We build small robot axes and machine slides, each driven directly by one motor and controlled from a cabinet. We need an AC servo motor with a holding brake and an encoder for them.

1. Output: 300 W; 0.95 N m continuous at 3,000 rpm, 2.9 N m peak, up to 4,500 rpm, both ways.
2. Amplifier: three-phase, 200 V class, 2.5 A continuous and 7.5 A peak.
3. Mounting: 76 mm square flange, four 5.5 mm holes on a 90 mm circle, pilot 70 h7 and 3 mm long. M5 screws go in from the motor's side.
4. Shaft end: 14 h6, 25 mm long, ending 30 mm from the mounting face. Keyway 5 wide, 3 deep, 22 long; M5 thread in the end.
5. Shaft load: 200 N radial, 18 mm in front of the mounting face, with 90 N axial either way. Bearing life 20,000 h at 3,000 rpm.
6. Space: at most 270 mm behind the mounting face and inside the 76 mm square. Cable outlets and a label may stand out on one side, to 70 mm from the axis. At most 4 kg without cables.
7. Brake: holds at least 2 N m without power, with no more than 1.5 degrees of movement at the shaft. It releases on our 24 V supply, which can fall by 10 per cent, also when the motor is hot.
8. Feedback: 5 V, three differential pairs. After power-up they carry the rotor's pole position, then 2,000 pulses a turn on A and B, with a marker.
9. Leads: one 6-pin power plug for phases, earth and brake; one 9-pin feedback plug.
10. Surroundings: indoors, 0 to 40 °C, dust and splashed oil, continuous duty on a metal machine frame.
11. Volume: 20,000 a year. Unit cost aim: 160 euros, with leads.

# The design

## What the shaft end does to the bearings

The front bearing sits at 13.5 mm behind the mounting face and the rear one at 101.5, a span of 88. The 200 N act 31.5 mm in front of the first.

- Rear bearing: 200 × 31.5 / 88 = 72 N. Front bearing: 272 N.
- Axial load on the front bearing: 90 N plus 50 N of preload.
- A 6202 (7.65 kN) sees 0.56 × 272 + 1.87 × 140 = 414 N, so it lasts (7,650 / 414)³ million turns, or 35,000 h at 3,000 rpm.
- Bending is highest at the 14.6 mm grinding relief under that bearing's rear edge: 32 × 5,990 / (π × 14.6³) = 20 MPa. Three times that, for the notch, is still far below C45's fatigue limit of about 250 MPa.

The 6202 is therefore fixed both ways by shoulders and circlips, and a picked shim takes out the end play of its outer ring. The 6201 behind floats under a wave washer.

## Four choices that set the layout

| Question | Chosen | Rejected, and why |
|---|---|---|
| Stator's outside | The lamination stack is the housing | A 4 mm tube leaves a 68 mm round stack: 34 − 31.6 = 2.4 mm of iron behind a slot, and no place for tie bolts |
| Brake | Springs close it, a coil opens it | A permanent-magnet brake opens only in a band of current. Ours is meant to run from 0.69 of nominal (80 K hotter, 10 per cent low) to full |
| Encoder's bearings | Its own pair, on a spring plate | With the disc on the motor shaft, 116 mm of aluminium outgrows steel by 116 × 10⁻⁵ × 60 K = 0.07 mm and nearly closes a 0.08 mm gap |
| Housings | Die-cast, then turned | Milling the brake housing from a block turns nearly half of it into chips for the brake's room alone. The cost aim rules it out at 20,000 a year |

The order from the front is flange, motor, brake, encoder. The encoder comes last, so it can be set to the rotor's pole when all else is closed.

## Torque from a 76 mm square

Twelve teeth carry one coil each, 34 turns of 0.55 mm wire, four in series to a phase. The estimate is 0.47 N m an ampere: 2.1 A gives 0.99 N m and 6.4 A gives 3.0. At 4,500 rpm the winding makes √3 × 0.47 / 3 × 471 = 128 V between lines, which leaves room under 200 V for the drop in the winding, still to be measured.

The rotor has two rows of eight magnets. Twelve slots and eight poles cog 24 times a turn, every 15 degrees, so the rows stand 7.5 degrees apart and their main cogging cancels. At 4,500 rpm each 6 g magnet pulls outward with 0.006 × 471² × 0.0187 = 25 N. An aramid band backs up the bond. It measures 41 mm in a 42 mm bore: 0.5 mm of clear gap.

That gap depends on centring. Four round sheets at each end of the stack form a spigot, ground true to the bore. It enters a register that is bored in each bracket with the bearing seat, with 0.04 mm of play. Four M4 × 100 bolts clamp the brackets over the stack, with 8 mm of thread in the front bracket.

The outline's corners are relieved to 25 mm from the axis. An 8.5 mm M5 screw head then clears the body by 2.6 mm.

## A brake that closes by itself

Six springs of 37 N press an armature on a lined disc, and the disc on a fixed plate. Two faces at a mean radius of 19 mm and an assumed friction of 0.35 hold 2 × 0.35 × 222 × 0.019 = 2.95 N m.

The gap comes from ground parts: spacers 11.7, disc 7.0, armature 4.5, so 0.2 mm remains. The coil takes 24 V × 0.54 A = 13 W. The inner pole has 406 mm² and the 4.5 mm armature passes π × 29 × 4.5 = 410 mm² at its edge, so the armature does not choke the flux.

Movement has two sources: 0.1 mm between hub and disc at a radius of 11.5 mm (0.5 degrees), and 0.3 mm between armature and spacers at 27.3 mm (0.6 degrees). The sum is 1.1.

The disc has to find its hub unseen as the housing slides on. The rear bracket's spigot takes hold with 4 mm to go and the teeth meet at 3.65, so the parts are already centred. Lead-ins on the teeth catch a sagging disc.

## Holding 0.08 mm at the code disc

The glass disc turns on a hollow hub in two preloaded 6801 bearings, bonded into the encoder base. A shim picked in 0.01 mm steps sets the gap to the detector. Four thin arms of the spring plate stop the base from turning but yield to run-out and growth. At top speed 2,000 lines give 2,000 × 75 = 150 kHz; the detector is chosen for 400. After each power-up the main board is to send the pole signals, then A, B and the marker, over the same three pairs.

## Materials and processes at 20,000 a year

| Pieces | Material | Process | What it asks of the shape |
|---|---|---|---|
| Brackets, brake housing, cover, encoder base, lead box | Aluminium A380 | Die casting, then machining | Draft; cored lobes; 0.5 mm of stock on most machined faces |
| Stator sheets | M400-50A, 0.5 mm | Stamping, bonding | One slot pattern for the square and the round sheets |
| End insulators, lead guard, dust ring | PBT-GF30 | Injection moulding | Thin, drafted walls |
| Slot liners; wedges | PET | Folding from film; extrusion | Constant section |
| Shaft; brake spacers | C45; 11SMnPb30 | Turning, grinding | Steps that fall toward the ends |
| Rotor cores, magnet body, brake hub | Sintered steel | Pressing, sintering | Grooves and teeth along the press stroke |
| Armature, fixed plate; disc carrier | S235; DC01 | Stamping | Flat parts |
| Encoder hub | Stainless 303 | Turning | Journal and bore in one chucking |
| Spring plate; balance rings | Stainless 301; 304 | Stamping | Flat parts |

The brake springs are coiled from spring steel, and gaskets and rating plate are die-cut. Magnets, bearings, seals, linings, code disc, detector, glands and connectors are bought.

## Leads past a turning hub

Phase, brake and earth cores enter through a low box on top. They end in a keyed plug, a keyed socket and an earth screw between rear bracket and brake. A moulded sleeve round the hub keeps them off it, and a tube takes the coil's leads past armature and disc. The feedback cable enters the cover behind the encoder, where its nine cores have room to bend.

## Assembly and service

1. Bond, grind and wind the stator; build and balance the rotor.
2. Fit front bearing, rotor and seal in the front bracket. Slide the stator over in a jig that holds the shaft against the magnets' pull.
3. Add rear bearing, rear bracket and tie bolts, then hub, sockets and guard.
4. Build the brake, gauge the gap and screw it into its housing. Plug in its leads and slide the housing on. Press in the dust seal and close the lead box.
5. Mount the encoder. With the rotor held on a pole, turn its hub by the hexagon and tighten the centre screw.
6. Close the cover and test.

The encoder comes out after the cover. To reach the connectors inside or the brake, the encoder must come off and be set again.

## Check against the brief

| Need | Verdict |
|---|---|
| 1, 2 Torque, speed, current | To be tested; estimated 2.1 A rated, 6.4 A peak |
| 3, 4 Flange and shaft end | Met, as given |
| 5 Shaft load and life | Fatigue life met: 35,000 h against 20,000, calculated with an outward pull. Grease life at running temperature isn't shown and must be worked out. An inward push above 50 N takes up the front bearing's internal play; the shaft's shift must be calculated from it |
| 6 Space | Motor met: 241.7 of 270 mm long, outlets to 59.9 of 70 mm. Cables open: to stay within 70 mm, the feedback cable must bend to a radius of about 7 mm and the power cable to about 16, and both need some 30. They take angled outlets, or the buyer's leave for the cables to stand out further |
| 6 Mass | To be tested; estimated 3.6 kg |
| 7 Holding torque | To be tested: 2.95 N m at a friction of 0.35; 2 N m needs 0.24 |
| 7 Movement | 1.1 of 1.5 degrees as drawn. Not shown with tolerances: those of teeth, slots and spacers must be set to fit in the rest |
| 7 Release | To be tested. Hot, worn and 10 per cent low, the magnet is estimated at 280 N against about 220 N of springs, a thin margin |
| 8 Feedback | To be tested; 150 kHz needed, the detector is rated for 400. The main board's line driver and switching circuit are not drawn yet |
| 9 Leads | Met: 6 and 9 pins |
| 10 Dust and oil | To be tested; lip seals, gaskets and sealed joints |
| 10 Heat | To be tested. The winding loses 3 × 2.1² × 1.5 = 20 W cold and the brake 13 W; the encoder's lamp is limited to 100 °C |
| 11 Cost | Not costed; parts, leads and labour must be priced against the 160 euros. Casting, stamping, sintering and the tubeless stator serve it |

design.py (build123d, millimetres) builds the pieces and their assembly, and ends with product, the parts list, where each made piece names the folder of its shop programs. Its other words: bodies: what moves as one, the first standing still; joins: how the copies of a body hold; joints: a tree, each at 0 in the pose drawn; after: joints that move first; stops: copies that meet at the end of a range; springs: their two ends; cables: drawn only; order: each copy with the way it comes from, and how far; show: about six seconds of the product at work; stands: false if it is held, hung or bolted down; mounted: what a wall, door or bench holds; in_place: wound, tied or threaded where it sits; carries: the load of its use; yearly: how many are made in a year; spec: the ratings, loads, sizes and flows of such a product; drives: what moves each axis; tools: tool points with their payload. Part 1 of 3:

FILE: design.py
"""AC servo motor: 76 mm flange, 300 W, with a holding brake and an optical encoder.

Most pieces are built about their own z axis, which is the motor's and points to the rear; their y is up.
"""
from math import atan2, cos, degrees, radians, sin, tan

from build123d import *


# ---------------------------------------------------------------- the outline that all sections share
HALF = 38  # half the frame size, and the height of the axis
MOUNT_CIRCLE, MOUNT_HOLE = 90, 5.5  # servo flange, 76 frame: four M5 on PCD 90
RELIEF_AT, RELIEF_FACET, CREASE_R, EDGE_R = 25, 4, 0.8, 1.5  # corner reliefs, which leave room for the mounting screws: two walls and a 45 degree facet
STOCK = 0.5  # machining stock on castings
LEAD_IN, ROOT_R = 0.5, 0.6
SEAM = 0.6  # cast chamfer that marks a joint
TIE_HOLES = [(sx * 32.8, sy * 19.8) for sx, sy in ((1, 1), (-1, 1), (-1, -1), (1, -1))]
HOUSING_HOLES = [(sx * 19.6, sy * 32.6) for sx, sy in ((1, 1), (-1, 1), (-1, -1), (1, -1))]
COVER_HOLES = [(sx * 33, sy * 20) for sx, sy in ((1, 1), (-1, 1), (-1, -1), (1, -1))]
PIN_HOLES = HOUSING_HOLES[::2]
PIN_D, PIN_L, PIN_WALL, PIN_SLOT = 5, 70, 0.5, 0.6  # two ISO 13337 spring pins, driven in after grinding, earth every sheet; their ends clock the brackets in two flutes
BRACKET_FLUTE = 5.8  # cored into the brackets' thick lobes
REGISTER_PLAY = 0.04  # of each spigot in its register
PITCH = {2: 0.4, 2.5: 0.45, 3: 0.5, 4: 0.7, 5: 0.8, 12: 1.5}
TAP_DRILL = {2: 1.6, 2.5: 2.05, 3: 2.5, 4: 3.3, 5: 4.2, 12: 10.5}
CLEAR = {2: 2.2, 2.5: 2.7, 3: 3.4, 4: 4.5}
SINK_D, SINK_DEPTH = 7.5, 4.5  # counterbore of an M4 cap screw
MOUTH = 0.2  # chamfer at the mouth of a hole
DRILL_POINT = 140

# ---------------------------------------------------------------- bought bearings: bore, outside, width
FRONT_BEARING, REAR_BEARING, ENCODER_BEARING = (15, 35, 11), (12, 32, 10), (12, 21, 5)  # 6202, 6201, 6801
SEAL_OD, SEAL_W = 30, 7  # DIN 3760 AS 15 x 30 x 7
DUST_SEAL = (11, 17, 4)  # lip seal between brake and encoder
BORE_CLIP_GROOVE, BORE_CLIP_T = 37, 1.5  # DIN 472, 35 bore
BEARING_SHIM = (34.9, 25, 0.5)  # DIN 988 25 x 35, picked to leave no play between the front bearing and its circlip
CLIP_15, CLIP_12 = (14.3, 3.6, 2.2), (11.5, 3.3, 1.8)  # DIN 471: groove, lug, back
CLIP_T, CLIP_PLAY = 1, 0.1
WAVE, WAVE_H = (31.6, 26.4, 0.4), 1.6  # preload washer of the rotor, pressed down from a free height of 3
ENCODER_WAVE, ENCODER_WAVE_H = (20.6, 17, 0.2), 1.5  # that of the encoder, pressed down from 2.4

# ---------------------------------------------------------------- front bracket; z = 0 is the mounting face
FRONT_L, FLANGE_T, FLANGE_CORNER_D = 35.5, 7, 100
PILOT_D, PILOT_H = 70, 3  # servo flange pilot, 70 h7
POCKET_HUB_D, POCKET_RIM_D, RIB_W = 40, 65.4, 8
POCKET_FLOOR = 9
FRONT_DRAFT, FLANGE_DRAFT, POCKET_DRAFT = 0.9, 1.8, 2.5
ROOM_D = 68.2  # room for the winding heads in both brackets
FRONT_WEB, FRONT_HUB_D, FRONT_HUB_END = 12.5, 42, 24
SEAL_SEAT, LIP_D, FRONT_BEARING_Z = 4.3, 28, 8
FRONT_BEARING_END = FRONT_BEARING_Z + FRONT_BEARING[2]
BORE_CLIP_Z = FRONT_BEARING_END + BEARING_SHIM[2]
BORE_GROOVE_Z = BORE_CLIP_Z - CLIP_PLAY  # the circlip bears on the groove's rear flank
FRONT_FLUTE_END, LEAD_D, LEAD_END, TIE_THREAD, TIE_DRILL = 15.5, 2.8, 8.5, 9.5, 11
PLATE_AT, PLATE_SIZE, PLATE_R, PLATE_T = 23.5, (19, 38), 1, 0.25  # rating plate

# ---------------------------------------------------------------- stator, inside
# The stack is built to height under the press, sheets being added or left out, and baked. Its two spigots and their shoulders are then
# ground on a mandrel in its bore, so that STACK_L holds to 0.05 whatever sheets and varnish add up to. It is drawn in whole sheets
STACK_L, STACK_SPIGOT_D, STACK_SPIGOT_H, SHEET_T = 56, 69, 2, 0.5
SHEETS, END_SHEETS = round(STACK_L / SHEET_T), round(STACK_SPIGOT_H / SHEET_T)
IRON_L = STACK_L + 2 * STACK_SPIGOT_H
STACK_REGISTER, REGISTER_MOUTH = STACK_SPIGOT_H + 0.5, 0.3  # bored in both brackets with their bearing seats
TEETH, STATOR_BORE, TOOTH_W = 12, 42, 5
TOOTH_TIP, SLOT_FLOOR, SLOT_MOUTH, SLOT_R = 22.5, 30.5, 2.5, 0.8  # measured along a tooth
MARK_AT, MARK_W, MARK_DEPTH = 32, 2, 0.6  # stacking groove in the wall of each relief
INSULATOR_T, INSULATOR_WALL, INSULATOR_H, INSULATOR_HORN = 2.5, 1.4, 7, 9  # 2.5 of creepage from the coils' heads to the iron
LINER_T, LINER_LIP, LINER_L = 0.5, 2.2, IRON_L + 2 * INSULATOR_T
WEDGE_T, WEDGE_BLADE, WEDGE_PLAY = 0.5, 0.6, 0.1
COIL_FROM, COIL_TO = TOOTH_TIP + LINER_T + WEDGE_T + WEDGE_PLAY, 29.8
NEEDLE_LANE = 2  # stays free between the two coils of a slot; the 34 turns fill 65% of what is left

# ---------------------------------------------------------------- rotor
POLES, SKEW = 8, 7.5
CORE_D, CORE_BORE, CORE_L = 34.4, 17, STACK_L / 2
CORE_RIB_W, CORE_RIB_H = 1.6, 0.7
CORE_KEY_W, CORE_KEY_L, CORE_KEY_SHAFT, CORE_KEY_HUB = 5, 2 * CORE_L, 3, 2.3  # DIN 6885 A 5 x 5 x 56: it clocks both cores, and fills their keyway to keep the rotor in balance
MAGNET_T, MAGNET_EDGE, BOND = 3, 1.1, 0.05
BAND_D, BAND_L = 41, 48
BALANCE_D, BALANCE_BORE, BALANCE_T, BALANCE_CIRCLE, BALANCE_HOLE = 38, 17.1, 1.9, 27, 3

# ---------------------------------------------------------------- rear bracket; z = 0 is its face on the stack
REAR_L, REAR_DRAFT, ROOM_DRAFT = 20.5, 1.1, 2.4
REAR_SPIGOT_D, REAR_SPIGOT_BORE, REAR_SPIGOT_H, SPIGOT_GAP = 69, 63.5, 5, 14  # it pilots the housing before the brake's teeth meet
REAR_BEARING_Z, REAR_HUB_D, REAR_HUB_START, REAR_HOLE = 5, 38.4, 4, 20
REAR_WEB = REAR_BEARING_Z + REAR_BEARING[2] + WAVE_H
ROOF = 32.6  # flat under the lead box, for its threads
HOUSING_THREAD = 8.5  # it runs out into a flute
SOCKET_AT, SOCKET_SIZE, SOCKET_SCREWS, SOCKET_PITCH = 25, (6.6, 14.6), 11, 4.2  # phase socket in the web
EARTH_AT, EARTH_BOSS, EARTH_TURN = (-24, 9), 7.5, 45
BRAKE_SOCKET_AT, BRAKE_SOCKET_TURN, BRAKE_LUG = (-20.5, 0), 25, (-7, 0)  # its place is turned about the axis
GUARD_BORE, GUARD_WALL, GUARD_PLAY, GUARD_DRAFT, GUARD_SCREWS, GUARD_LUG = 27.6, 1.5, 0.8, 0.8, 23, 6  # sleeve round the brake's hub

# ---------------------------------------------------------------- brake housing; z = 0 is its front face
HOUSING_L, HOUSING_DRAFT, DEEP_DRAFT = 58, 0.65, 1.3
HOUSING_BORE, HOUSING_REGISTER, HOUSING_FLOOR, HOUSING_HOLE = 68, REAR_SPIGOT_H + 0.7, 55, 14
SEAL_BOSS_D, SEAL_BOSS_H = 23.5, 3  # for the dust seal
FLUTE_W, FLUTE_END = 6.6, 49.5  # cored lobes
BRAKE_SEAT, BRAKE_SEAT_BORE, BRAKE_PLAY = 2, 42, 0.1
COVER_SPIGOT_D, COVER_SPIGOT_H = 67, 3.2
POST_AT, POST_D, POST_H = 28, 6.6, 7  # posts for the encoder's spring plate
NOTCH_W, NOTCH_END, NOTCH_FLOOR = 11, 10, 30.6  # way for the power leads
M3_THREAD, M3_DRILL, COVER_THREAD, COVER_DRILL = 7.5, 9.5, 5, 6.3  # all blind

# ---------------------------------------------------------------- brake
BRAKE_D, BRAKE_BORE, BRAKE_L = 62, 18, 22
GROOVE_ID, GROOVE_OD, GROOVE_DEPTH = 29, 47, 16
BRAKE_CIRCLE, BRAKE_SCREW_TURN, SPRING_TURN, LEAD_TURN, LEAD_NOTCH = 54.6, 60, 30, 240, 6
BRAKE_THREAD, POLE_STOCK = 9, 0.15
BRAKE_GAP = 0.2  # between ground faces; the coil draws the armature in up to the wear limit of 0.3, also when hot and with 10% less voltage
SPRINGS, SPRING_D, SPRING_WIRE, SPRING_COILS, SPRING_POCKET, SPRING_DEPTH = 6, 4.2, 0.8, 10, 4.5, 12
SPRING_FREE, SPRING_FITTED = 15.8, SPRING_DEPTH + BRAKE_GAP  # 37 N each: 3 N m on two faces, three times the rated torque
ARMATURE_T, ARMATURE_BORE, GUIDE_PLAY = 4.5, 20, 0.3
CARRIER_T, CARRIER_D, CARRIER_ROLL = 1.9, 46.5, 0.25  # it runs clear of the spacers, and sags between them no further than the hub's lead-in catches; its toothed hole has the die's roll in front
LINING_T, LINING_OD, LINING_ID = 2.5, 46, 30
DISC_T = CARRIER_T + 2 * (BOND + LINING_T)  # over both linings, which are ground to it within 0.02 after they are bonded
FIXED_T, FIXED_D, FIXED_BORE = 2.8, 62, 28
SPACER_D, SPACER_BORE, SPACER_EDGE = 7, 4.2, 0.3
SPACER_L = DISC_T + ARMATURE_T + BRAKE_GAP
LEAD_TUBE = (4, 3, 18)  # takes the coil's leads past armature and disc
HUB_L, HUB_BORE, HUB_MOUTH, HUB_ROOM = 12, 12, 0.3, 0.8
HUB_TEETH, HUB_ROOT, HUB_TIP, HUB_TOOTH = 10, 21, 25, 3.6
SPLINE_PLAY, SPLINE_ROOM = 0.05, 0.2  # on a flank, which gives half a degree of backlash, and over tips and roots
HUB_LEAD, HUB_LEAD_FLANK, HUB_LEAD_RADIAL = 1.2, 0.85, 1.1  # lead-in all round the teeth
KEY_W, KEY_L, KEY_SHAFT, KEY_HUB, KEY_PLAY = 4, 10, 2.5, 1.8, 0.05  # DIN 6885 A 4 x 4 x 10, D10 in the hub
PUNCH_LAND = 0.15  # flat beside a sintered chamfer

# ---------------------------------------------------------------- encoder; z = 0 is the base's feet
FLEX_T, FLEX_SLOT, FLEX_HOLE, FOOT_AT, FOOT_D = 0.3, 2, 15, 19, 6.6
ARM_W, ARM_L, ARM_GAP, FLEX_PAD, FLEX_CORE = 1.2, 14, 1.5, 3.2, 13  # the spring plate's four arms, its pads and its middle
ENCODER_D, DECK_T, BASE_HUB_D, BASE_NOSE, BASE_LIP_D = 48, 3.3, 27, 1.2, 19.5
ENCODER_BEARING_Z, ENCODER_BEARING_SPAN = 3, ENCODER_BEARING[2] + ENCODER_WAVE_H  # the wave washer spreads the outer rings with 15 N
DECK_Z = ENCODER_BEARING_Z + ENCODER_BEARING_SPAN + ENCODER_BEARING[2]
GAP_SHIM = (20.9, 18.6, 0.3)  # the stop of the bearings, picked from the measured heights of mask and disc to give DISC_GAP within 0.01
BASE_FLOOR, BASE_SEAT_PLAY = ENCODER_BEARING_Z - GAP_SHIM[2], 0.02
PILLAR_CIRCLE, PILLAR_D, BOARD_Z, PILLAR_THREAD, PILLAR_DRILL = 40, 4.4, DECK_Z + 12, 5.2, 6.5
TRACK_AT, DISC_OD, DISC_ID, GLASS_T, DISC_GAP = 14, 34, 14, 1, 0.08
SUB_T, SUB_CORNERS = 0.8, [(12.4, -10.8), (14.7, -13.5), (14.7, -16.6), (12.6, -18.5), (6.9, -21.3)]  # half of the detector board
SUB_SCREWS, SUB_HOLE = [(-12, -15.6), (12, -15.6)], 2.5  # outside the disc's rim, with 0.25 of play each way to align the mask
DETECTOR_SIZE, MASK_T = (5, 5, 1.8), 0.6
DISC_Z = DECK_Z + SUB_T + DETECTOR_SIZE[2] + MASK_T + DISC_GAP
ENCODER_HUB_Z, COLLAR_D, COLLAR_T, HUB_NECK_D, DISC_SEAT_L = 0.5, 19, 1.5, 14.6, 2.2
STEM_D, GRIP_AF, GRIP_L, ENCODER_HUB_END = 13, 11, 4, BOARD_Z + 6.5  # the hub's stem fills the main board's hole, and ends above it in a hexagon
ENCODER_HUB_BORE, ENCODER_HUB_DEPTH, ENCODER_HUB_DRILL, ENCODER_HUB_DRILLED = 8, 16.5, 7.8, 17.1
RING_WALL, RING_PLAY, SHELF_T, SHELF_W = 1.3, 0.1, 1.3, 18  # the play under the main board is filled with adhesive
SHELF_Z, LAMP_TUBE, LAMP_Z = DECK_Z + 5.3, DECK_Z + 9.3, DECK_Z + 10.6
LINK_NETS = ["A", "B", "Z", "LAMP", "+5V", "GND", "GOOD", "U", "V", "W"]
HEADER_AT, HEADER_PINS, HEADER_PITCH = -20, len(LINK_NETS), 1.27
BOARD_T, BOARD_HOLE = 1.6, STEM_D + 0.5
SIGNAL_AT, SIGNAL_PINS, SIGNAL_PITCH = 12, 9, 1.5

# ---------------------------------------------------------------- encoder cover; z = 0 is its front face
COVER_L, COVER_FLANGE, COVER_HALF, CUP_D, CUP_EDGE = 70.5, 9, 37.6, 70.8, 2
BOSS_W, BOSS_TOP = 38, 41.5
COVER_WALL, COVER_BORE, HOLLOW_W, HOLLOW_TOP = 3, 64.6, 32, 35.2
GASKET_T, GASKET_FITTED, GASKET_HOLE = 1.5, 1.2, 3.2
COVER_REGISTER = COVER_SPIGOT_H - GASKET_FITTED  # the spigot bottoms in it and limits the gasket's squeeze
GLAND_M, GLAND_Z, GLAND_SEAT, GLAND_SPOT, GLAND_WALL = 12, 59, 40.5, 17.5, 8  # gland thread M12 x 1.5

# ---------------------------------------------------------------- lead box; z is up, x along the motor
BOX_AT, BOX_L, BOX_W, BOX_H, BOX_CROWN = 115, 21, 22, 6.4, 0.4
LUG_W, LUG_T, LUG_FRONT = 9.4, 2.7, -22
LUG_REAR, BOX_SCREWS = 19.7, 15
BOX_SEAT, SEAT_PLAY, SEAT_R, BOX_THREAD = 36.6, 0.6, 2.5, 6
BOX_GASKET_T, BOX_FEET, FEET_FROM = 1.5, 1, 11.2  # the lugs stand on feet, which limit the foam's squeeze
CSK_D = 6.72  # countersink for ISO 10642 M3
CABLE_D, SLEEVE_D = 7, 9

# ---------------------------------------------------------------- stations, rearward from the mounting face
REAR_AT = FRONT_L + STACK_L
HOUSING_AT = REAR_AT + REAR_L
COVER_AT = HOUSING_AT + HOUSING_L + GASKET_FITTED
BRAKE_AT = HOUSING_AT + HOUSING_FLOOR - BRAKE_L
ARMATURE_AT = BRAKE_AT - BRAKE_GAP - ARMATURE_T
CARRIER_AT = ARMATURE_AT - (DISC_T + CARRIER_T) / 2
FIXED_AT = BRAKE_AT - SPACER_L - FIXED_T
HUB_AT = ARMATURE_AT - HUB_ROOM - HUB_L
FLEX_AT = HOUSING_AT + HOUSING_L + COVER_SPIGOT_H + POST_H
ENCODER_AT = FLEX_AT + FLEX_T

# ---------------------------------------------------------------- shaft; z = 0 is the mounting face
SHAFT_OUT, OUTPUT_D, OUTPUT_L = 30, 14, 25  # output end 14 h6 x 25
KEYWAY_W, KEYWAY_DEPTH, KEYWAY_L, KEYWAY_AT = 5, 3, 22, -18  # DIN 6885, for a 5 x 5 key
SHAFT_COLLAR_D, TAIL_D = 20, DUST_SEAL[0]
BEARING_GRIP, CORE_GRIP, SLIP = 0.01, 0.025, 0.03  # interference of bearings and cores, play of slip fits
RELIEF_W, RELIEF_DEPTH = 1.1, 0.2  # grinding reliefs
SHAFT_END = ENCODER_AT + ENCODER_HUB_Z + ENCODER_HUB_DEPTH - 0.5
SHAFT_STEPS = [  # diameter, and the station where it ends
    (OUTPUT_D, OUTPUT_L - SHAFT_OUT),
    (FRONT_BEARING[0] + BEARING_GRIP, FRONT_BEARING_END),
    (SHAFT_COLLAR_D, FRONT_L - BALANCE_T),
    (CORE_BORE + CORE_GRIP, REAR_AT + REAR_BEARING_Z),
    (REAR_BEARING[0] + BEARING_GRIP, HOUSING_AT - 4),
    (HUB_BORE - SLIP, HUB_AT + HUB_L + 3),
    (TAIL_D, ENCODER_AT + ENCODER_HUB_Z),
    (ENCODER_HUB_BORE - SLIP, SHAFT_END),
]
SHAFT_GROOVES = [  # floor diameter, start and width: three circlips and three reliefs
    (CLIP_15[0], FRONT_BEARING_Z - CLIP_T - CLIP_PLAY, CLIP_T + CLIP_PLAY),
    (CLIP_12[0], HUB_AT - CLIP_T - CLIP_PLAY, CLIP_T + CLIP_PLAY),
    (CLIP_12[0], HUB_AT + HUB_L, CLIP_T + CLIP_PLAY),
    (FRONT_BEARING[0] - 2 * RELIEF_DEPTH, FRONT_BEARING_END - RELIEF_W, RELIEF_W),
    (CORE_BORE - 2 * RELIEF_DEPTH, FRONT_L - BALANCE_T, RELIEF_W),
    (REAR_BEARING[0] - 2 * RELIEF_DEPTH, REAR_AT + REAR_BEARING_Z, RELIEF_W),
]
KEYWAYS = [  # width, length, height of the floor, and station
    (KEYWAY_W, KEYWAY_L, OUTPUT_D / 2 - KEYWAY_DEPTH, KEYWAY_AT),
    (CORE_KEY_W, CORE_KEY_L, CORE_BORE / 2 - CORE_KEY_SHAFT, FRONT_L + CORE_L),
    (KEY_W, KEY_L, HUB_BORE / 2 - KEY_SHAFT, HUB_AT + HUB_L / 2),
]
FRONT_TAP, REAR_TAP = (5, 12, 15), (4, 11, 14)  # centre holes: thread, its depth, drilled depth

UP = (Align.CENTER, Align.CENTER, Align.MIN)
DOWN = (Align.CENTER, Align.CENTER, Align.MAX)


# ================================================================ sketches and features that several pieces share
def slope(angle):
    return tan(radians(angle))


def polar(radius, angle):
    return radius * cos(radians(angle)), radius * sin(radians(angle))


def turned(point, angle):
    """A corner (x, y) or (x, y, radius), turned about the origin."""
    c, s = polar(1, angle)
    return (point[0] * c - point[1] * s, point[0] * s + point[1] * c, *point[2:])


def figure(corners, plane=Plane.XY):
    """A closed sketch through corners (x, y); a third number rounds that corner."""
    with BuildSketch() as sketch:
        with BuildLine():
            Polyline(*[c[:2] for c in corners], close=True)
        make_face()
        for radius in sorted({c[2] for c in corners if len(c) > 2}):
            spots = [Vector(c[:2]) for c in corners if c[2:] == (radius,)]
            fillet([v for v in sketch.vertices() if any((Vector(v) - s).length < 1e-6 for s in spots)], radius)
    face = sketch.sketch.face()
    return plane * (face if face.normal_at().Z > 0 else -face)


def section(corners):
    """Half the section of a round feature, from corners (r, z)."""
    return figure(corners, Plane.XZ)


def drafted(sketch, start, end, draft, edge=0):
    """The sketch drawn from height start to height end, narrowing by the draft; edge rounds the far end."""
    with BuildPart() as prism:
        extrude(sketch, amount=abs(end - start), taper=draft)
        if edge:
            fillet(prism.faces().sort_by(Axis.Z)[-1].edges(), edge)
        if end < start:
            mirror(about=Plane.XY, mode=Mode.REPLACE)
    return prism.part.moved(Pos(0, 0, start))


def boss(diameter, root, end, draft, edge=0):
    """A drafted round boss with a fillet at its root; edge rounds its end."""
    r, under = diameter / 2, root - 0.5 * (1 if end > root else -1)
    tip = (r - abs(end - root) * slope(draft), end, *[edge] * bool(edge))
    with BuildPart() as stub:
        revolve(section([(0, under), (r + 0.7, under), (r + 0.7, root), (r, root, ROOT_R), tip, (0, end)]), Axis.Z)
    return stub.part


def hole(steps, point=True, mouth=MOUTH):
    """A hole that goes down from z = 0 in steps (diameter, depth), with a chamfered mouth and the drill's point."""
    corners, top = [(0, 1), (steps[0][0] / 2 + mouth, 1), (steps[0][0] / 2 + mouth, 0)], -mouth
    for d, depth in steps:
        corners += [(d / 2, top), (d / 2, -depth)]
        top = -depth
    corners.append((0, top - point * steps[-1][0] / 2 / slope(DRILL_POINT / 2)))
    with BuildPart() as tool:
        revolve(section(list(dict.fromkeys(corners))), Axis.Z)
    return tool.part


def tapped(m, thread, drilled):
    return hole([(m, thread), (TAP_DRILL[m], drilled)])


def on_face(points, z, back=True):
    """Places on a face across the axis, which looks to the rear or to the front."""
    return [Location((x, y, z), (0 if back else 180, 0, 0)) for x, y in points]


def on_top(height, z):
    """A place on top of a housing, with its z up and its x to the rear."""
    return Plane((0, height, z), x_dir=(0, 0, 1), z_dir=(0, 1, 0)).location


def frame_corners(inset=0.0, marks=False):
    """The square with its four relieved corners, drawn in all round by inset."""
    half, wall = HALF - inset, RELIEF_AT - inset
    facet = wall + RELIEF_FACET + 2 * inset * (1 - cos(radians(45)))
    corner = [(half, wall, EDGE_R), (facet, wall, CREASE_R + inset), (wall, facet, CREASE_R + inset), (wall, half, EDGE_R)]
    if marks:
        centre = MARK_AT + MARK_W / 2
        corner[3:3] = [(wall, centre - MARK_W / 2), (wall - MARK_DEPTH, centre, SLOT_R), (wall, centre + MARK_W / 2)]
    return [turned(c, 90 * k) for k in range(4) for c in corner]


def frame(start, end, draft, inset=0.0, seam=False):
    """A drafted length of the outline; seam chamfers its far end, which then carries machining stock."""
    way = 1 if end > start else -1
    with BuildPart() as body:
        add(drafted(figure(frame_corners(inset)), start, end - way * SEAM * seam, draft))
        if seam:
            inset += (abs(end - start) - SEAM) * slope(draft)
            add(drafted(figure(frame_corners(inset)), end - way * SEAM, end + way * STOCK, 45))
    return body.part


def roofed(diameter):
    """A round room with a flat under the lead box."""
    with BuildSketch() as room:
        Circle(diameter / 2)
        with Locations((0, ROOF)):
            Rectangle(diameter, diameter, align=(Align.CENTER, Align.MIN), mode=Mode.SUBTRACT)
        fillet(room.vertices().group_by(Axis.Y)[-1], 8)
    return room.sketch


def disc(diameter):
    with BuildSketch() as sketch:
        Circle(diameter / 2)
    return sketch.sketch


def rounded(length, width, radius):
    with BuildSketch() as sketch:
        RectangleRounded(length, width, radius)
    return sketch.sketch


def flute(spot, width, start, end):
    """The cored room in one lobe of the outline, open to the bore."""
    with BuildSketch() as slot:
        SlotCenterPoint(Vector(spot) * 0.85, spot, width)
    return drafted(slot.sketch, start, end, DEEP_DRAFT, 0.5)


def bracket_flutes(start, end):
    return [flute(spot, BRACKET_FLUTE, start, end) for spot in TIE_HOLES + HOUSING_HOLES]


def stack_register(face, way):
    """The register for the stack's spigot, which goes into a bracket from its face toward way (+1 or -1)."""
    r, floor = STACK_SPIGOT_D / 2, face + way * STACK_REGISTER
    return [(r + REGISTER_MOUTH, face), (r, face + way * REGISTER_MOUTH), (r, floor), (ROOF - 1, floor)]


def keyed_bore(diameter, width, reach, turn=0):
    """A bore with a keyway for a key of that width; the keyway points up, or so far past it."""
    with BuildSketch() as bore:
        Circle(diameter / 2)
        Rectangle(width + KEY_PLAY, reach, rotation=turn, align=(Align.CENTER, Align.MIN))
    return bore.sketch


def seat_corners():
    """The seat for the lead box with its two lugs, seen from above."""
    x, y, lug = BOX_L / 2 + SEAT_PLAY, BOX_W / 2 + SEAT_PLAY, LUG_W / 2 + SEAT_PLAY
    side = [(LUG_REAR + SEAT_PLAY, lug, lug - 0.5), (x, lug, 1), (x, y, SEAT_R), (-x, y, SEAT_R), (-x, lug, 1), (LUG_FRONT - SEAT_PLAY, lug, SEAT_R)]
    return side + [(a, -b, r) for a, b, r in reversed(side)]


def box_seat(origin):
    """The flat that is milled for the lead box into a housing which begins at the station origin."""
    with BuildPart() as seat:
        extrude(figure(seat_corners()), amount=3)
    return seat.part.moved(on_top(BOX_SEAT, BOX_AT - origin))


def faced(start, end):
    """All that lies between two machined faces."""
    return Solid.make_cylinder(2 * HALF, end - start, Plane.XY.offset(start))


# ================================================================ housings
FRONT_PILOT = [(PILOT_D / 2 - LEAD_IN, -PILOT_H), (PILOT_D / 2, LEAD_IN - PILOT_H), (PILOT_D / 2, 0)]
FRONT_SEAL_BORE = [(SEAL_OD / 2 + LEAD_IN, -PILOT_H), (SEAL_OD / 2, LEAD_IN - PILOT_H), (SEAL_OD / 2, SEAL_SEAT), (LIP_D / 2, SEAL_SEAT)]
FRONT_BEARING_BORE = [(FRONT_BEARING[1] / 2 + LEAD_IN, FRONT_HUB_END), (FRONT_BEARING[1] / 2, FRONT_HUB_END - LEAD_IN), (FRONT_BEARING[1] / 2, FRONT_BEARING_Z), (LIP_D / 2, FRONT_BEARING_Z)]
FRONT_REGISTER = stack_register(FRONT_L, -1)


def cast_front_bracket():
    with BuildSketch() as flange:
        Rectangle(2 * HALF, 2 * HALF)
        Circle(FLANGE_CORNER_D / 2, mode=Mode.INTERSECT)
        fillet(flange.vertices(), EDGE_R)
    with BuildSketch() as pocket:
        Circle(POCKET_RIM_D / 2)
        Circle(POCKET_HUB_D / 2, mode=Mode.SUBTRACT)
        with Locations((0, RIB_W / 2 / cos(radians(45)))):
            Polygon((0, 0), (HALF, HALF), (-HALF, HALF), align=None, mode=Mode.INTERSECT)
        fillet(pocket.vertices(), 1.6)
    with BuildPart() as casting:
        add(drafted(flange.sketch, FLANGE_T, -STOCK, FLANGE_DRAFT))
        add(frame(FLANGE_T, FRONT_L, FRONT_DRAFT, seam=True))
        add(boss(PILOT_D + 2 * STOCK + 0.3, -STOCK, -PILOT_H, 3))
        with PolarLocations(0, 4):
            add(drafted(pocket.sketch, -PILOT_H, POCKET_FLOOR, POCKET_DRAFT, 0.8), mode=Mode.SUBTRACT)
        # room for the winding heads, and the cored bearing seat
        mouth, seat = FRONT_L + STOCK, FRONT_BEARING[1] / 2 - STOCK
        room = [(ROOM_D / 2, mouth), (ROOM_D / 2 - (mouth - FRONT_WEB) * slope(ROOM_DRAFT), FRONT_WEB, 1.5), (FRONT_HUB_D / 2 + 0.6, FRONT_WEB, 1), (FRONT_HUB_D / 2, FRONT_HUB_END, 0.8)]
        bore = [(seat + 0.2, FRONT_HUB_END), (seat - 0.45, FRONT_BEARING_Z + STOCK, 0.8), (LIP_D / 2 - STOCK, FRONT_BEARING_Z + STOCK), (LIP_D / 2 - STOCK - 0.3, SEAL_SEAT - STOCK)]
        seal = [(SEAL_OD / 2 - STOCK - 0.3, SEAL_SEAT - STOCK), (SEAL_OD / 2 - STOCK + 0.15, -PILOT_H)]
        revolve(section([(0, mouth), *room, *bore, *seal, (0, -PILOT_H)]), Axis.Z, mode=Mode.SUBTRACT)
        # the wide ribs are cored from inside
        with PolarLocations(27.3, 4, 45):
            add(drafted(rounded(7.6, 4, 1.8), FRONT_WEB + 1, 1, POCKET_DRAFT, 0.8), mode=Mode.SUBTRACT)
        add(bracket_flutes(mouth, FRONT_FLUTE_END), mode=Mode.SUBTRACT)
        with Locations(TIE_HOLES + HOUSING_HOLES):
            add(drafted(disc(LEAD_D), FRONT_FLUTE_END + 0.5, LEAD_END, POCKET_DRAFT), mode=Mode.SUBTRACT)
    return casting.part


def make_front_bracket():
    with BuildPart() as bracket:
        add(cast_front_bracket())
        add(faced(-PILOT_H, FRONT_L), mode=Mode.INTERSECT)
        revolve(section([*FRONT_PILOT, (2 * HALF, 0), (2 * HALF, -PILOT_H)]), Axis.Z, mode=Mode.SUBTRACT)
        revolve(section([(0, -PILOT_H), *FRONT_SEAL_BORE, *FRONT_BEARING_BORE[::-1], (0, FRONT_HUB_END)]), Axis.Z, mode=Mode.SUBTRACT)
        revolve(section([(ROOF - 1, FRONT_L), *FRONT_REGISTER]), Axis.Z, mode=Mode.SUBTRACT)
        with Locations((0, 0, BORE_GROOVE_Z)):
            Cylinder(BORE_CLIP_GROOVE / 2, BORE_CLIP_T + CLIP_PLAY, align=UP, mode=Mode.SUBTRACT)
        with PolarLocations(MOUNT_CIRCLE / 2, 4, 45):
            Cylinder(MOUNT_HOLE / 2, FLANGE_T, align=UP, mode=Mode.SUBTRACT)
        with Locations(on_face(TIE_HOLES, FRONT_FLUTE_END)):
            add(hole([(4, TIE_THREAD), (TAP_DRILL[4], TIE_DRILL)], mouth=0), mode=Mode.SUBTRACT)
    return bracket.part


REAR_SPIGOT_R = (REAR_SPIGOT_D - REGISTER_PLAY) / 2
REAR_SPIGOT = [(REAR_SPIGOT_R - LEAD_IN, REAR_L + REAR_SPIGOT_H), (REAR_SPIGOT_R, REAR_L + REAR_SPIGOT_H - LEAD_IN), (REAR_SPIGOT_R, REAR_L)]
REAR_SEAT_R = REAR_BEARING[1] / 2 + 0.01  # the outer ring slides
REAR_BORE = [(REAR_SEAT_R + LEAD_IN, REAR_HUB_START), (REAR_SEAT_R, REAR_HUB_START + LEAD_IN), (REAR_SEAT_R, REAR_WEB), (REAR_HOLE / 2, REAR_WEB), (REAR_HOLE / 2, REAR_L)]
REAR_REGISTER = stack_register(0, 1)
SOCKET_HOLES = [(SOCKET_AT, side * SOCKET_SCREWS) for side in (-1, 1)]
BRAKE_LUG_HOLE = turned((BRAKE_SOCKET_AT[0] + BRAKE_LUG[0], BRAKE_SOCKET_AT[1] + BRAKE_LUG[1]), BRAKE_SOCKET_TURN)
GUARD_HOLES = [(0, side * GUARD_SCREWS) for side in (-1, 1)]
WEB_HOLES = [*SOCKET_HOLES, BRAKE_LUG_HOLE, *GUARD_HOLES]


def cast_rear_bracket():
    with BuildPart() as casting:
        add(frame(REAR_L, 0, REAR_DRAFT, seam=True))
        top, inside = REAR_L + REAR_SPIGOT_H, REAR_SPIGOT_BORE / 2
        with BuildPart(mode=Mode.PRIVATE) as spigot:
            revolve(section([(inside - 1.2, REAR_L - 1), (inside - 1.2, REAR_L), (inside - 0.4, REAR_L, ROOT_R), (inside, top), (REAR_SPIGOT_R + STOCK, top), (REAR_SPIGOT_R + STOCK + 0.2, REAR_L - 1)]), Axis.Z)
            with Locations((0, inside)):
                add(drafted(rounded(SPIGOT_GAP, 16, 1), top, REAR_L, 8), mode=Mode.SUBTRACT)
        with BuildPart(mode=Mode.PRIVATE) as land:
            add(drafted(figure(frame_corners()), REAR_L, REAR_L + STOCK, 8))
            Cylinder(REAR_SPIGOT_R + STOCK, 3 * REAR_L, mode=Mode.SUBTRACT)
        add([spigot.part, land.part])
        add(drafted(roofed(ROOM_D), -STOCK, REAR_WEB, ROOM_DRAFT, 1.5), mode=Mode.SUBTRACT)
        # bearing hub, earth boss and the window for the phase socket
        seat = REAR_SEAT_R - STOCK
        hub = [(REAR_HUB_D / 2, REAR_HUB_START, 0.8), (REAR_HUB_D / 2 + 0.6, REAR_WEB, 1), (REAR_HUB_D / 2 + 2, REAR_WEB), (REAR_HUB_D / 2 + 2, REAR_L), (0, REAR_L), (0, REAR_HUB_START)]
        revolve(section(hub), Axis.Z)
        with Locations(EARTH_AT):
            add(boss(8.4, REAR_WEB, REAR_L - EARTH_BOSS, 4, 0.8))
        bore = [(seat + 0.2, REAR_HUB_START), (seat - 0.4, REAR_WEB - STOCK, 0.8), (REAR_HOLE / 2 - STOCK, REAR_WEB - STOCK), (REAR_HOLE / 2 - STOCK - 0.3, REAR_L)]
        revolve(section([(0, REAR_HUB_START), *bore, (0, REAR_L)]), Axis.Z, mode=Mode.SUBTRACT)
        with Locations((SOCKET_AT, 0)):
            add(drafted(rounded(SOCKET_SIZE[0] + 1, SOCKET_SIZE[1] + 1, 1.4), REAR_WEB, REAR_L, 5), mode=Mode.SUBTRACT)
        add(bracket_flutes(-STOCK, REAR_L - HOUSING_THREAD), mode=Mode.SUBTRACT)
    return casting.part


def make_rear_bracket():
    top = REAR_L + REAR_SPIGOT_H
    with BuildPart() as bracket:
        add(cast_rear_bracket())
        add(faced(0, top), mode=Mode.INTERSECT)
        revolve(section([*REAR_SPIGOT, (2 * HALF, REAR_L), (2 * HALF, top)]), Axis.Z, mode=Mode.SUBTRACT)
        revolve(section([(0, REAR_HUB_START), *REAR_BORE, (0, REAR_L)]), Axis.Z, mode=Mode.SUBTRACT)
        revolve(section([(ROOF - 1, 0), *REAR_REGISTER]), Axis.Z, mode=Mode.SUBTRACT)
        with Locations(on_face(TIE_HOLES, REAR_L)):
            add(hole([(SINK_D, SINK_DEPTH), (CLEAR[4], REAR_L)], mouth=0), mode=Mode.SUBTRACT)
        with Locations(on_face(HOUSING_HOLES, REAR_L)):
            add(hole([(4, HOUSING_THREAD + 2 * PITCH[4])], point=False), mode=Mode.SUBTRACT)
        with Locations(on_face(WEB_HOLES, REAR_L)):
            add(hole([(2.5, REAR_L - REAR_WEB)], point=False), mode=Mode.SUBTRACT)
        with Locations(on_face([EARTH_AT], REAR_L)):
            add(hole([(4, EARTH_BOSS)], point=False), mode=Mode.SUBTRACT)
        add(box_seat(REAR_AT), mode=Mode.SUBTRACT)
        with Locations(on_top(BOX_SEAT, BOX_AT - BOX_SCREWS - REAR_AT)):
            add(hole([(3, BOX_THREAD)], point=False), mode=Mode.SUBTRACT)
    return bracket.part


GUARD_H = FIXED_AT - HOUSING_AT - GUARD_PLAY


def guard_bore():
    return drafted(disc(GUARD_BORE), 0, GUARD_H, GUARD_DRAFT)


def make_lead_guard():
    """Stands on the rear bracket and reaches to the brake's fixed plate: it keeps every lead off the shaft and the hub"""
    with BuildSketch() as lugs:
        SlotCenterToCenter(2 * GUARD_SCREWS, GUARD_LUG, rotation=90)
        with Locations(GUARD_HOLES):
            Circle(CLEAR[2.5] / 2, mode=Mode.SUBTRACT)
    with BuildPart() as guard:
        add(drafted(disc(GUARD_BORE + 2 * GUARD_WALL), 0, GUARD_H, GUARD_DRAFT, 0.5))
        extrude(lugs.sketch, amount=SOCKET_FLANGE)
        roots = guard.edges().filter_by_position(Axis.Z, SOCKET_FLANGE - 0.01, SOCKET_FLANGE + 0.01).filter_by(GeomType.CIRCLE)
        fillet(roots.group_by(SortBy.RADIUS)[-1], ROOT_R)
        add(guard_bore(), mode=Mode.SUBTRACT)
    return guard.part


HOUSING_END = HOUSING_L + COVER_SPIGOT_H
DUST_SEAL_END = HOUSING_END + SEAL_BOSS_H
DUST_SEAL_Z, DUST_SEAL_R = DUST_SEAL_END - DUST_SEAL[2], DUST_SEAL[1] / 2
DUST_SEAL_BORE = [(DUST_SEAL_R + LEAD_IN, DUST_SEAL_END), (DUST_SEAL_R, DUST_SEAL_END - LEAD_IN), (DUST_SEAL_R, DUST_SEAL_Z), (HOUSING_HOLE / 2 - 0.5, DUST_SEAL_Z)]
COVER_SPIGOT_R = (COVER_SPIGOT_D - REGISTER_PLAY) / 2
COVER_SPIGOT = [(COVER_SPIGOT_R - LEAD_IN, HOUSING_END), (COVER_SPIGOT_R, HOUSING_END - LEAD_IN), (COVER_SPIGOT_R, HOUSING_L)]
HOUSING_MOUTH = [(REAR_SPIGOT_D / 2 + LEAD_IN, 0), (REAR_SPIGOT_D / 2, LEAD_IN), (REAR_SPIGOT_D / 2, HOUSING_REGISTER), (ROOF - 1, HOUSING_REGISTER)]
BRAKE_SEAT_R = (BRAKE_D + BRAKE_PLAY) / 2
BRAKE_STEP = HOUSING_FLOOR - BRAKE_SEAT
HOUSING_SEAT = [
    (BRAKE_SEAT_R + 0.3, BRAKE_STEP - ROOT_R), (BRAKE_SEAT_R + 0.3, BRAKE_STEP), (BRAKE_SEAT_R, BRAKE_STEP + 0.3),
    (BRAKE_SEAT_R, HOUSING_FLOOR), (BRAKE_SEAT_BORE / 2 - 1, HOUSING_FLOOR),
]
BRAKE_HOLES = [polar(BRAKE_CIRCLE / 2, BRAKE_SCREW_TURN + 120 * k) for k in range(3)]
POSTS = [(0, side * POST_AT) for side in (-1, 1)]


def cast_brake_housing():
    with BuildPart() as casting:
        add(frame(-STOCK, HOUSING_L + STOCK, HOUSING_DRAFT))
        add(boss(COVER_SPIGOT_D + 2 * STOCK + 0.2, HOUSING_L + STOCK, HOUSING_END, 4))
        with Locations(POSTS):
            add(boss(POST_D + 0.6, HOUSING_END, HOUSING_END + POST_H + STOCK, 2.5))
        add(boss(SEAL_BOSS_D, HOUSING_END, DUST_SEAL_END, 4))
        # the room for the brake, its seat, the dust seal's seat and the cored lobes
        add(drafted(roofed(HOUSING_BORE), -STOCK, BRAKE_STEP, DEEP_DRAFT, ROOT_R), mode=Mode.SUBTRACT)
        seat = [(BRAKE_SEAT_R - STOCK + 0.1, BRAKE_STEP), (BRAKE_SEAT_R - STOCK - 0.1, HOUSING_FLOOR - STOCK, ROOT_R), (BRAKE_SEAT_BORE / 2, HOUSING_FLOOR - STOCK)]
        web = [(BRAKE_SEAT_BORE / 2 - 2, HOUSING_FLOOR + 2.5, 1), (HOUSING_HOLE / 2 - STOCK, HOUSING_FLOOR + 2.5), (HOUSING_HOLE / 2 - STOCK - 0.3, DUST_SEAL_Z + STOCK)]
        seal = [(DUST_SEAL_R - STOCK - 0.2, DUST_SEAL_Z + STOCK, ROOT_R), (DUST_SEAL_R - STOCK + 0.15, DUST_SEAL_END)]
        revolve(section([(0, BRAKE_STEP), *seat, *web, *seal, (0, DUST_SEAL_END)]), Axis.Z, mode=Mode.SUBTRACT)
        add([flute(spot, FLUTE_W, -STOCK, FLUTE_END) for spot in HOUSING_HOLES + COVER_HOLES], mode=Mode.SUBTRACT)
    return casting.part


def make_brake_housing():
    with BuildPart() as housing:
        add(cast_brake_housing())
        add(faced(0, HOUSING_END + POST_H), mode=Mode.INTERSECT)
        revolve(section([*COVER_SPIGOT, (2 * HALF, HOUSING_L), (2 * HALF, HOUSING_END)]), Axis.Z, mode=Mode.SUBTRACT)
        revolve(section([(ROOF - 1, 0), *HOUSING_MOUTH]), Axis.Z, mode=Mode.SUBTRACT)
        revolve(section([(HOUSING_SEAT[-1][0], HOUSING_SEAT[0][1]), *HOUSING_SEAT]), Axis.Z, mode=Mode.SUBTRACT)
        Cylinder(HOUSING_HOLE / 2, DUST_SEAL_END, align=UP, mode=Mode.SUBTRACT)
        revolve(section([(DUST_SEAL_BORE[-1][0], DUST_SEAL_END), *DUST_SEAL_BORE]), Axis.Z, mode=Mode.SUBTRACT)
        with Locations(on_face(HOUSING_HOLES, HOUSING_L)):
            add(hole([(SINK_D, SINK_DEPTH), (CLEAR[4], HOUSING_L - FLUTE_END + 1)], mouth=0), mode=Mode.SUBTRACT)
        with Locations(on_face(COVER_HOLES, HOUSING_L)):
            add(tapped(3, COVER_THREAD, COVER_DRILL), mode=Mode.SUBTRACT)
        with Locations(on_face(BRAKE_HOLES, HOUSING_END)):
            add(hole([(CLEAR[4], HOUSING_END - HOUSING_FLOOR)], point=False), mode=Mode.SUBTRACT)
        with Locations(on_face(POSTS, HOUSING_END + POST_H)):
            add(tapped(3, M3_THREAD, M3_DRILL), mode=Mode.SUBTRACT)
        add(box_seat(HOUSING_AT), mode=Mode.SUBTRACT)
        with Locations(on_top(BOX_SEAT, BOX_AT + BOX_SCREWS - HOUSING_AT)):
            add(hole([(3, BOX_THREAD)], point=False), mode=Mode.SUBTRACT)
        with BuildSketch(Plane(on_top(HALF, 0))):
            RectangleRounded(2 * NOTCH_END, NOTCH_W, SEAT_R)
        extrude(amount=NOTCH_FLOOR - HALF, mode=Mode.SUBTRACT)
    return housing.part


COVER_MOUTH = [(COVER_SPIGOT_D / 2 + LEAD_IN, 0), (COVER_SPIGOT_D / 2, LEAD_IN), (COVER_SPIGOT_D / 2, COVER_REGISTER), (COVER_BORE / 2 - 0.5, COVER_REGISTER)]
COVER_STOCK = 0.8


def cast_encoder_cover():
    with BuildSketch() as outside:
        Circle(CUP_D / 2 + COVER_FLANGE * slope(HOUSING_DRAFT))
    with BuildSketch() as ridge:
        with Locations((0, BOSS_TOP)):
            RectangleRounded(BOSS_W, 20, 2, align=(Align.CENTER, Align.MAX))
    with BuildSketch() as inside:
        Circle(COVER_BORE / 2)
        Rectangle(HOLLOW_W, HOLLOW_TOP, align=(Align.CENTER, Align.MIN))
        fillet(inside.vertices().filter_by_position(Axis.Y, 20, HALF), 3)
    with BuildPart() as casting:
        add(frame(-COVER_STOCK, COVER_FLANGE, FLANGE_DRAFT, HALF - COVER_HALF))
        add(drafted(outside.sketch, 0, COVER_L, HOUSING_DRAFT, CUP_EDGE))
        add(drafted(ridge.sketch, -COVER_STOCK, COVER_L - 1.5, HOUSING_DRAFT, 0.8))
        fillet([e for e in casting.edges().filter_by_position(Axis.Y, 28, 32) if e.length > COVER_L / 2], 1.5)
        add(drafted(inside.sketch, -COVER_STOCK, COVER_L - COVER_WALL, DEEP_DRAFT, 1.2), mode=Mode.SUBTRACT)
    return casting.part


def make_encoder_cover():
    with BuildPart() as cover:
        add(cast_encoder_cover())
        add(faced(0, COVER_L), mode=Mode.INTERSECT)
        revolve(section([(COVER_MOUTH[-1][0], 0), *COVER_MOUTH]), Axis.Z, mode=Mode.SUBTRACT)
        with Locations(on_face(COVER_HOLES, 0, back=False)):
            add(hole([(CLEAR[3], COVER_FLANGE)], point=False), mode=Mode.SUBTRACT)
        with Locations(on_top(GLAND_SEAT, GLAND_Z)):
            Cylinder(GLAND_SPOT / 2, 2, align=UP, mode=Mode.SUBTRACT)
            add(hole([(GLAND_M, GLAND_WALL)], point=False), mode=Mode.SUBTRACT)
    return cover.part


def cast_lead_box():
    x, y = BOX_L / 2, BOX_W / 2
    side = [(x, y - BOX_CROWN, 1), (0, y), (-x, y - BOX_CROWN, 1)]
    lugs = [(LUG_REAR, LUG_W / 2, LUG_W / 2 - 0.5), (LUG_FRONT, LUG_W / 2, 1), (LUG_FRONT, -LUG_W / 2, 1), (LUG_REAR, -LUG_W / 2, LUG_W / 2 - 0.5)]
    with BuildPart() as casting:
        add(drafted(figure(side + [turned(c, 180) for c in side]), 0, BOX_H, 2, 0.5))
        for end in (LUG_T, -BOX_FEET):
            add(drafted(figure(lugs), 0, end, 3))
        add(drafted(rounded(2 * FEET_FROM, BOX_W, 1), -BOX_FEET, 0, 3), mode=Mode.SUBTRACT)
        add(drafted(disc(TAP_DRILL[GLAND_M] - STOCK), 0, BOX_H, 4), mode=Mode.SUBTRACT)
        with GridLocations(13.6, 13.8, 2, 2):  # cored corners
            add(drafted(disc(3.8), 0, BOX_H - 2.4, 5, 0.8), mode=Mode.SUBTRACT)
    return casting.part


def make_lead_box():
    with BuildPart() as box:
        add(cast_lead_box())
        with Locations((0, 0, BOX_H)):
            add(hole([(GLAND_M, BOX_H)], point=False), mode=Mode.SUBTRACT)
        with Locations((-BOX_SCREWS, 0, LUG_T), (BOX_SCREWS, 0, LUG_T)):
            CounterSinkHole(CLEAR[3] / 2, CSK_D / 2, LUG_T + BOX_FEET, 90)
    return box.part


BOX_OUTLINE, BOX_WINDOW = (BOX_L, BOX_W, 1), (12, NOTCH_W, 3)


def make_box_gasket():
    with BuildPart() as gasket:
        with BuildSketch():
            RectangleRounded(*BOX_OUTLINE)
            RectangleRounded(*BOX_WINDOW, mode=Mode.SUBTRACT)
        extrude(amount=BOX_GASKET_T)
    return gasket.part


COVER_GASKET_BORE = COVER_SPIGOT_D + 0.4


def make_cover_gasket():
    with BuildPart() as gasket:
        with BuildSketch():
            add(figure(frame_corners(HALF - COVER_HALF)))
            Circle(COVER_GASKET_BORE / 2, mode=Mode.SUBTRACT)
            with Locations(COVER_HOLES):
                Circle(GASKET_HOLE / 2, mode=Mode.SUBTRACT)
        extrude(amount=GASKET_T)
    return gasket.part


def make_rating_plate():
    with BuildPart() as plate:
        extrude(rounded(*PLATE_SIZE, PLATE_R), amount=PLATE_T)
    return plate.part


# ================================================================ stator
def slot_corners(inset=0.0):
    """One half of a slot that lies on +x: the corner under the tooth's tip, the corner at its root, and the middle of the floor."""
    half = 180 / TEETH
    side = [turned((u, TOOTH_W / 2 + inset, SLOT_R - inset), -half) for u in (TOOTH_TIP + inset, SLOT_FLOOR - inset)]
    return [*side, ((SLOT_FLOOR - inset) / cos(radians(half)), 0, SLOT_R - inset)]


def mirrored(corners):
    """A half outline that ends on the x axis, made whole."""
    return corners + [(c[0], -c[1], *c[2:]) for c in corners[-2::-1]]


def slot_outline():
    """A slot with its mouth, which runs on into the bore."""
    half = 180 / TEETH
    lip = TOOTH_TIP / cos(radians(half)) - SLOT_MOUTH / 2 * slope(half)
    return mirrored([(STATOR_BORE / 2 - 1, -SLOT_MOUTH / 2), (lip, -SLOT_MOUTH / 2), *slot_corners()])


def stator_opening():
    """The bore with its twelve slots."""
    with BuildSketch() as opening:
        Circle(STATOR_BORE / 2)
        with PolarLocations(0, TEETH, 180 / TEETH):
            add(figure(slot_outline()))
    return opening.sketch

def make_stator_lamination():
    with BuildPart() as sheet:
        with BuildSketch():
            add(figure(frame_corners(marks=True)))
            add(stator_opening(), mode=Mode.SUBTRACT)
            with Locations(TIE_HOLES):
                Circle(CLEAR[4] / 2, mode=Mode.SUBTRACT)
            with Locations(PIN_HOLES):
                Circle(PIN_D / 2, mode=Mode.SUBTRACT)
        extrude(amount=SHEET_T)
    return sheet.part


def make_end_lamination():
    """The last sheets at each end of the stack are round, and make the spigot that centres a bracket on the bore"""
    with BuildPart() as sheet:
        with BuildSketch():
            Circle((STACK_SPIGOT_D - REGISTER_PLAY) / 2)
            add(stator_opening(), mode=Mode.SUBTRACT)
        extrude(amount=SHEET_T)
    return sheet.part


def liner_wall(inset):
    return mirrored([turned((TOOTH_TIP + inset, TOOTH_W / 2 + LINER_LIP), -180 / TEETH), *slot_corners(inset)])


def make_slot_liner():
    with BuildPart() as liner:
        extrude(figure(liner_wall(0) + liner_wall(LINER_T)[::-1]), amount=LINER_L)
    return liner.part


def wedge_corners():
    """A foot that laps both lips of the liner and shuts the slot's mouth, and a blade that parts the slot's two phases."""
    half, under = 180 / TEETH, TOOTH_TIP + LINER_T
    cosine, edge = cos(radians(half)), TOOTH_W / 2 + SLOT_R
    foot = [(under / cosine, 0), turned((under, edge), -half), turned((under + WEDGE_T, edge), -half)]
    root, tip = (under + WEDGE_T) / cosine - WEDGE_BLADE / 2 * slope(half), (SLOT_FLOOR - LINER_T) / cosine - 2 * WEDGE_PLAY
    side = [*foot, (root, -WEDGE_BLADE / 2), (tip, -WEDGE_BLADE / 2)]
    return side + [(x, -y) for x, y in side[:0:-1]]


def make_slot_wedge():
    with BuildPart() as wedge:
        extrude(figure(wedge_corners()), amount=LINER_L)
    return wedge.part


def make_end_insulator():
    outer = SLOT_FLOOR + INSULATOR_WALL
    with BuildSketch() as rim:
        RegularPolygon(outer, TEETH, major_radius=False, rotation=180 / TEETH)
    with BuildSketch() as room:
        RegularPolygon(SLOT_FLOOR + 0.1, TEETH, major_radius=False, rotation=180 / TEETH)
    with BuildPart() as insulator:
        add(drafted(rim.sketch, 0, INSULATOR_H, 0.6))
        add(drafted(room.sketch, INSULATOR_H, INSULATOR_T, 1), mode=Mode.SUBTRACT)
        with BuildSketch():
            Circle(TOOTH_TIP - INSULATOR_WALL - 0.1)
            with PolarLocations(0, TEETH, 180 / TEETH):
                add(figure(slot_outline()))
        extrude(amount=INSULATOR_T, mode=Mode.SUBTRACT)
        with PolarLocations(TOOTH_TIP - INSULATOR_WALL / 2, TEETH):  # horns keep the coils out of the bore
            add(drafted(rounded(INSULATOR_WALL, INSULATOR_HORN, 0.3), INSULATOR_T, INSULATOR_H, 0.8))
    return insulator.part


def coil_build(u):
    """How thick the winding lies round its tooth, at the distance u from the axis."""
    return u * slope(180 / TEETH) - NEEDLE_LANE / 2 / cos(radians(180 / TEETH)) - TOOTH_W / 2 - LINER_T


def make_coil():
    """34 turns of 0.55 mm wire, needle-wound round a tooth that lies on +x; z = 0 is the middle of the stack."""
    core = (TOOTH_W + 2 * LINER_T, LINER_L)
    with BuildPart() as coil:
        for u in (COIL_FROM, COIL_TO):
            with BuildSketch(Plane.YZ.offset(u)):
                RectangleRounded(*[size + 2 * coil_build(u) for size in core], coil_build(u))
        loft(ruled=True)
        Box(2 * HALF, *core, mode=Mode.SUBTRACT)
    return coil.part


# ================================================================ rotor
def shaft_profile(steps=SHAFT_STEPS):
    """The shaft's outline from its output end to its tail; each step is chamfered."""
    r = steps[0][0] / 2
    corners = [(r - LEAD_IN, -SHAFT_OUT), (r, LEAD_IN - SHAFT_OUT)]
    for (d, z), (after, _) in zip(steps, steps[1:]):
        r, step = d / 2, (after - d) / 2
        if abs(step) < 2 * LEAD_IN:  # a small step is a lead-in cone
            corners += [(r, z), (r + step, z + 2 * LEAD_IN)]
        elif step > 0:
            corners += [(r, z), (r + step - 0.3, z), (r + step, z + 0.3)]
        else:
            corners += [(r, z - 0.6), (r - 0.3, z), (r + step, z)]
    r = steps[-1][0] / 2
    return corners + [(r, SHAFT_END - LEAD_IN), (r - LEAD_IN, SHAFT_END)]


CENTRE_CONE = 0.7  # width of the 60 degree centre round each tapped hole


def make_shaft():
    with BuildPart() as shaft:
        revolve(section([(0, -SHAFT_OUT), *shaft_profile(), (0, SHAFT_END)]), Axis.Z)
        for floor, z, width in SHAFT_GROOVES:
            revolve(section([(floor / 2, z), (SHAFT_COLLAR_D, z), (SHAFT_COLLAR_D, z + width), (floor / 2, z + width)]), Axis.Z, mode=Mode.SUBTRACT)
        for (m, thread, drilled), end in ((FRONT_TAP, on_face([(0, 0)], -SHAFT_OUT, back=False)), (REAR_TAP, on_face([(0, 0)], SHAFT_END))):
            with Locations(end):
                add(tapped(m, thread, drilled), mode=Mode.SUBTRACT)
                Cone(0, m / 2 + CENTRE_CONE, (m / 2 + CENTRE_CONE) / slope(30), align=DOWN, mode=Mode.SUBTRACT)
        for width, length, floor, z in KEYWAYS:
            with BuildSketch(Plane(on_top(floor, z))):
                SlotOverall(length, width)
            extrude(amount=width, mode=Mode.SUBTRACT)
    return shaft.part


def core_outline():
    with BuildSketch() as outline:
        Circle(CORE_D / 2)
        with PolarLocations(CORE_D / 2, POLES, 180 / POLES):  # ribs that space the magnets
            RectangleRounded(2 * CORE_RIB_H, CORE_RIB_W, 0.3)
    return outline.sketch


def core_bore(diameter=CORE_BORE):
    return keyed_bore(diameter, CORE_KEY_W, CORE_BORE / 2 + CORE_KEY_HUB, SKEW / 2)


def make_rotor_core():
    """Its keyway lies half the skew off a pole; the second core goes on end for end."""
    with BuildPart() as core:
        extrude(core_outline(), amount=CORE_L)
        extrude(core_bore(), amount=CORE_L, mode=Mode.SUBTRACT)
        with Locations(on_face([(0, 0)], 0, back=False) + on_face([(0, 0)], CORE_L)):
            add(hole([(CORE_BORE, 1)], point=False, mouth=LEAD_IN), mode=Mode.SUBTRACT)
    return core.part


def magnet_section():
    """A crowned segment, centred on +x."""
    r, half = CORE_D / 2, 180 / POLES - 3
    with BuildSketch() as segment:
        with BuildLine():
            inner = ThreePointArc(polar(r + BOND, -half), (r + BOND, 0), polar(r + BOND, half))
            crown = ThreePointArc(polar(r + MAGNET_EDGE, -half), (r + MAGNET_T, 0), polar(r + MAGNET_EDGE, half))
            Line(inner @ 0, crown @ 0)
            Line(inner @ 1, crown @ 1)
        make_face()
    return segment.sketch


def make_magnet():
    with BuildPart() as magnet:
        extrude(magnet_section(), amount=CORE_L, dir=(0, 0, 1))
    return magnet.part


def make_magnet_band():
    """Aramid roving, wound over both rows; its resin fills the valleys. z = 0 is between the rows."""
    with BuildPart() as band:
        Cylinder(BAND_D / 2, BAND_L)
        Cylinder(CORE_D / 2 + MAGNET_EDGE + 0.1, BAND_L, mode=Mode.SUBTRACT)
        for row in (-1, 1):
            with BuildSketch():
                with PolarLocations(0, POLES, row * SKEW / 2):
                    add(magnet_section())
            extrude(amount=CORE_L, dir=(0, 0, row), mode=Mode.SUBTRACT)
    return band.part


def make_balance_ring():
    with BuildPart() as ring:
        with BuildSketch():
            Circle(BALANCE_D / 2)
            Circle(BALANCE_BORE / 2, mode=Mode.SUBTRACT)
            with PolarLocations(BALANCE_CIRCLE / 2, POLES):  # take the balancing putty
                Circle(BALANCE_HOLE / 2, mode=Mode.SUBTRACT)
        extrude(amount=BALANCE_T)
    return ring.part


# ================================================================ brake
SPRING_HOLES = [polar(BRAKE_CIRCLE / 2, SPRING_TURN + 360 / SPRINGS * k) for k in range(SPRINGS)]
LEAD_HOLE = polar(BRAKE_CIRCLE / 2, LEAD_TURN)


def coil_groove():
    """The groove for the coil, with the notch by which its leads leave."""
    with BuildSketch() as groove:
        Circle(GROOVE_OD / 2)
        with PolarLocations(BRAKE_CIRCLE / 2, 1, LEAD_TURN):
            Rectangle(BRAKE_D - GROOVE_OD, LEAD_NOTCH)
        Circle(GROOVE_ID / 2, mode=Mode.SUBTRACT)
    return groove.sketch
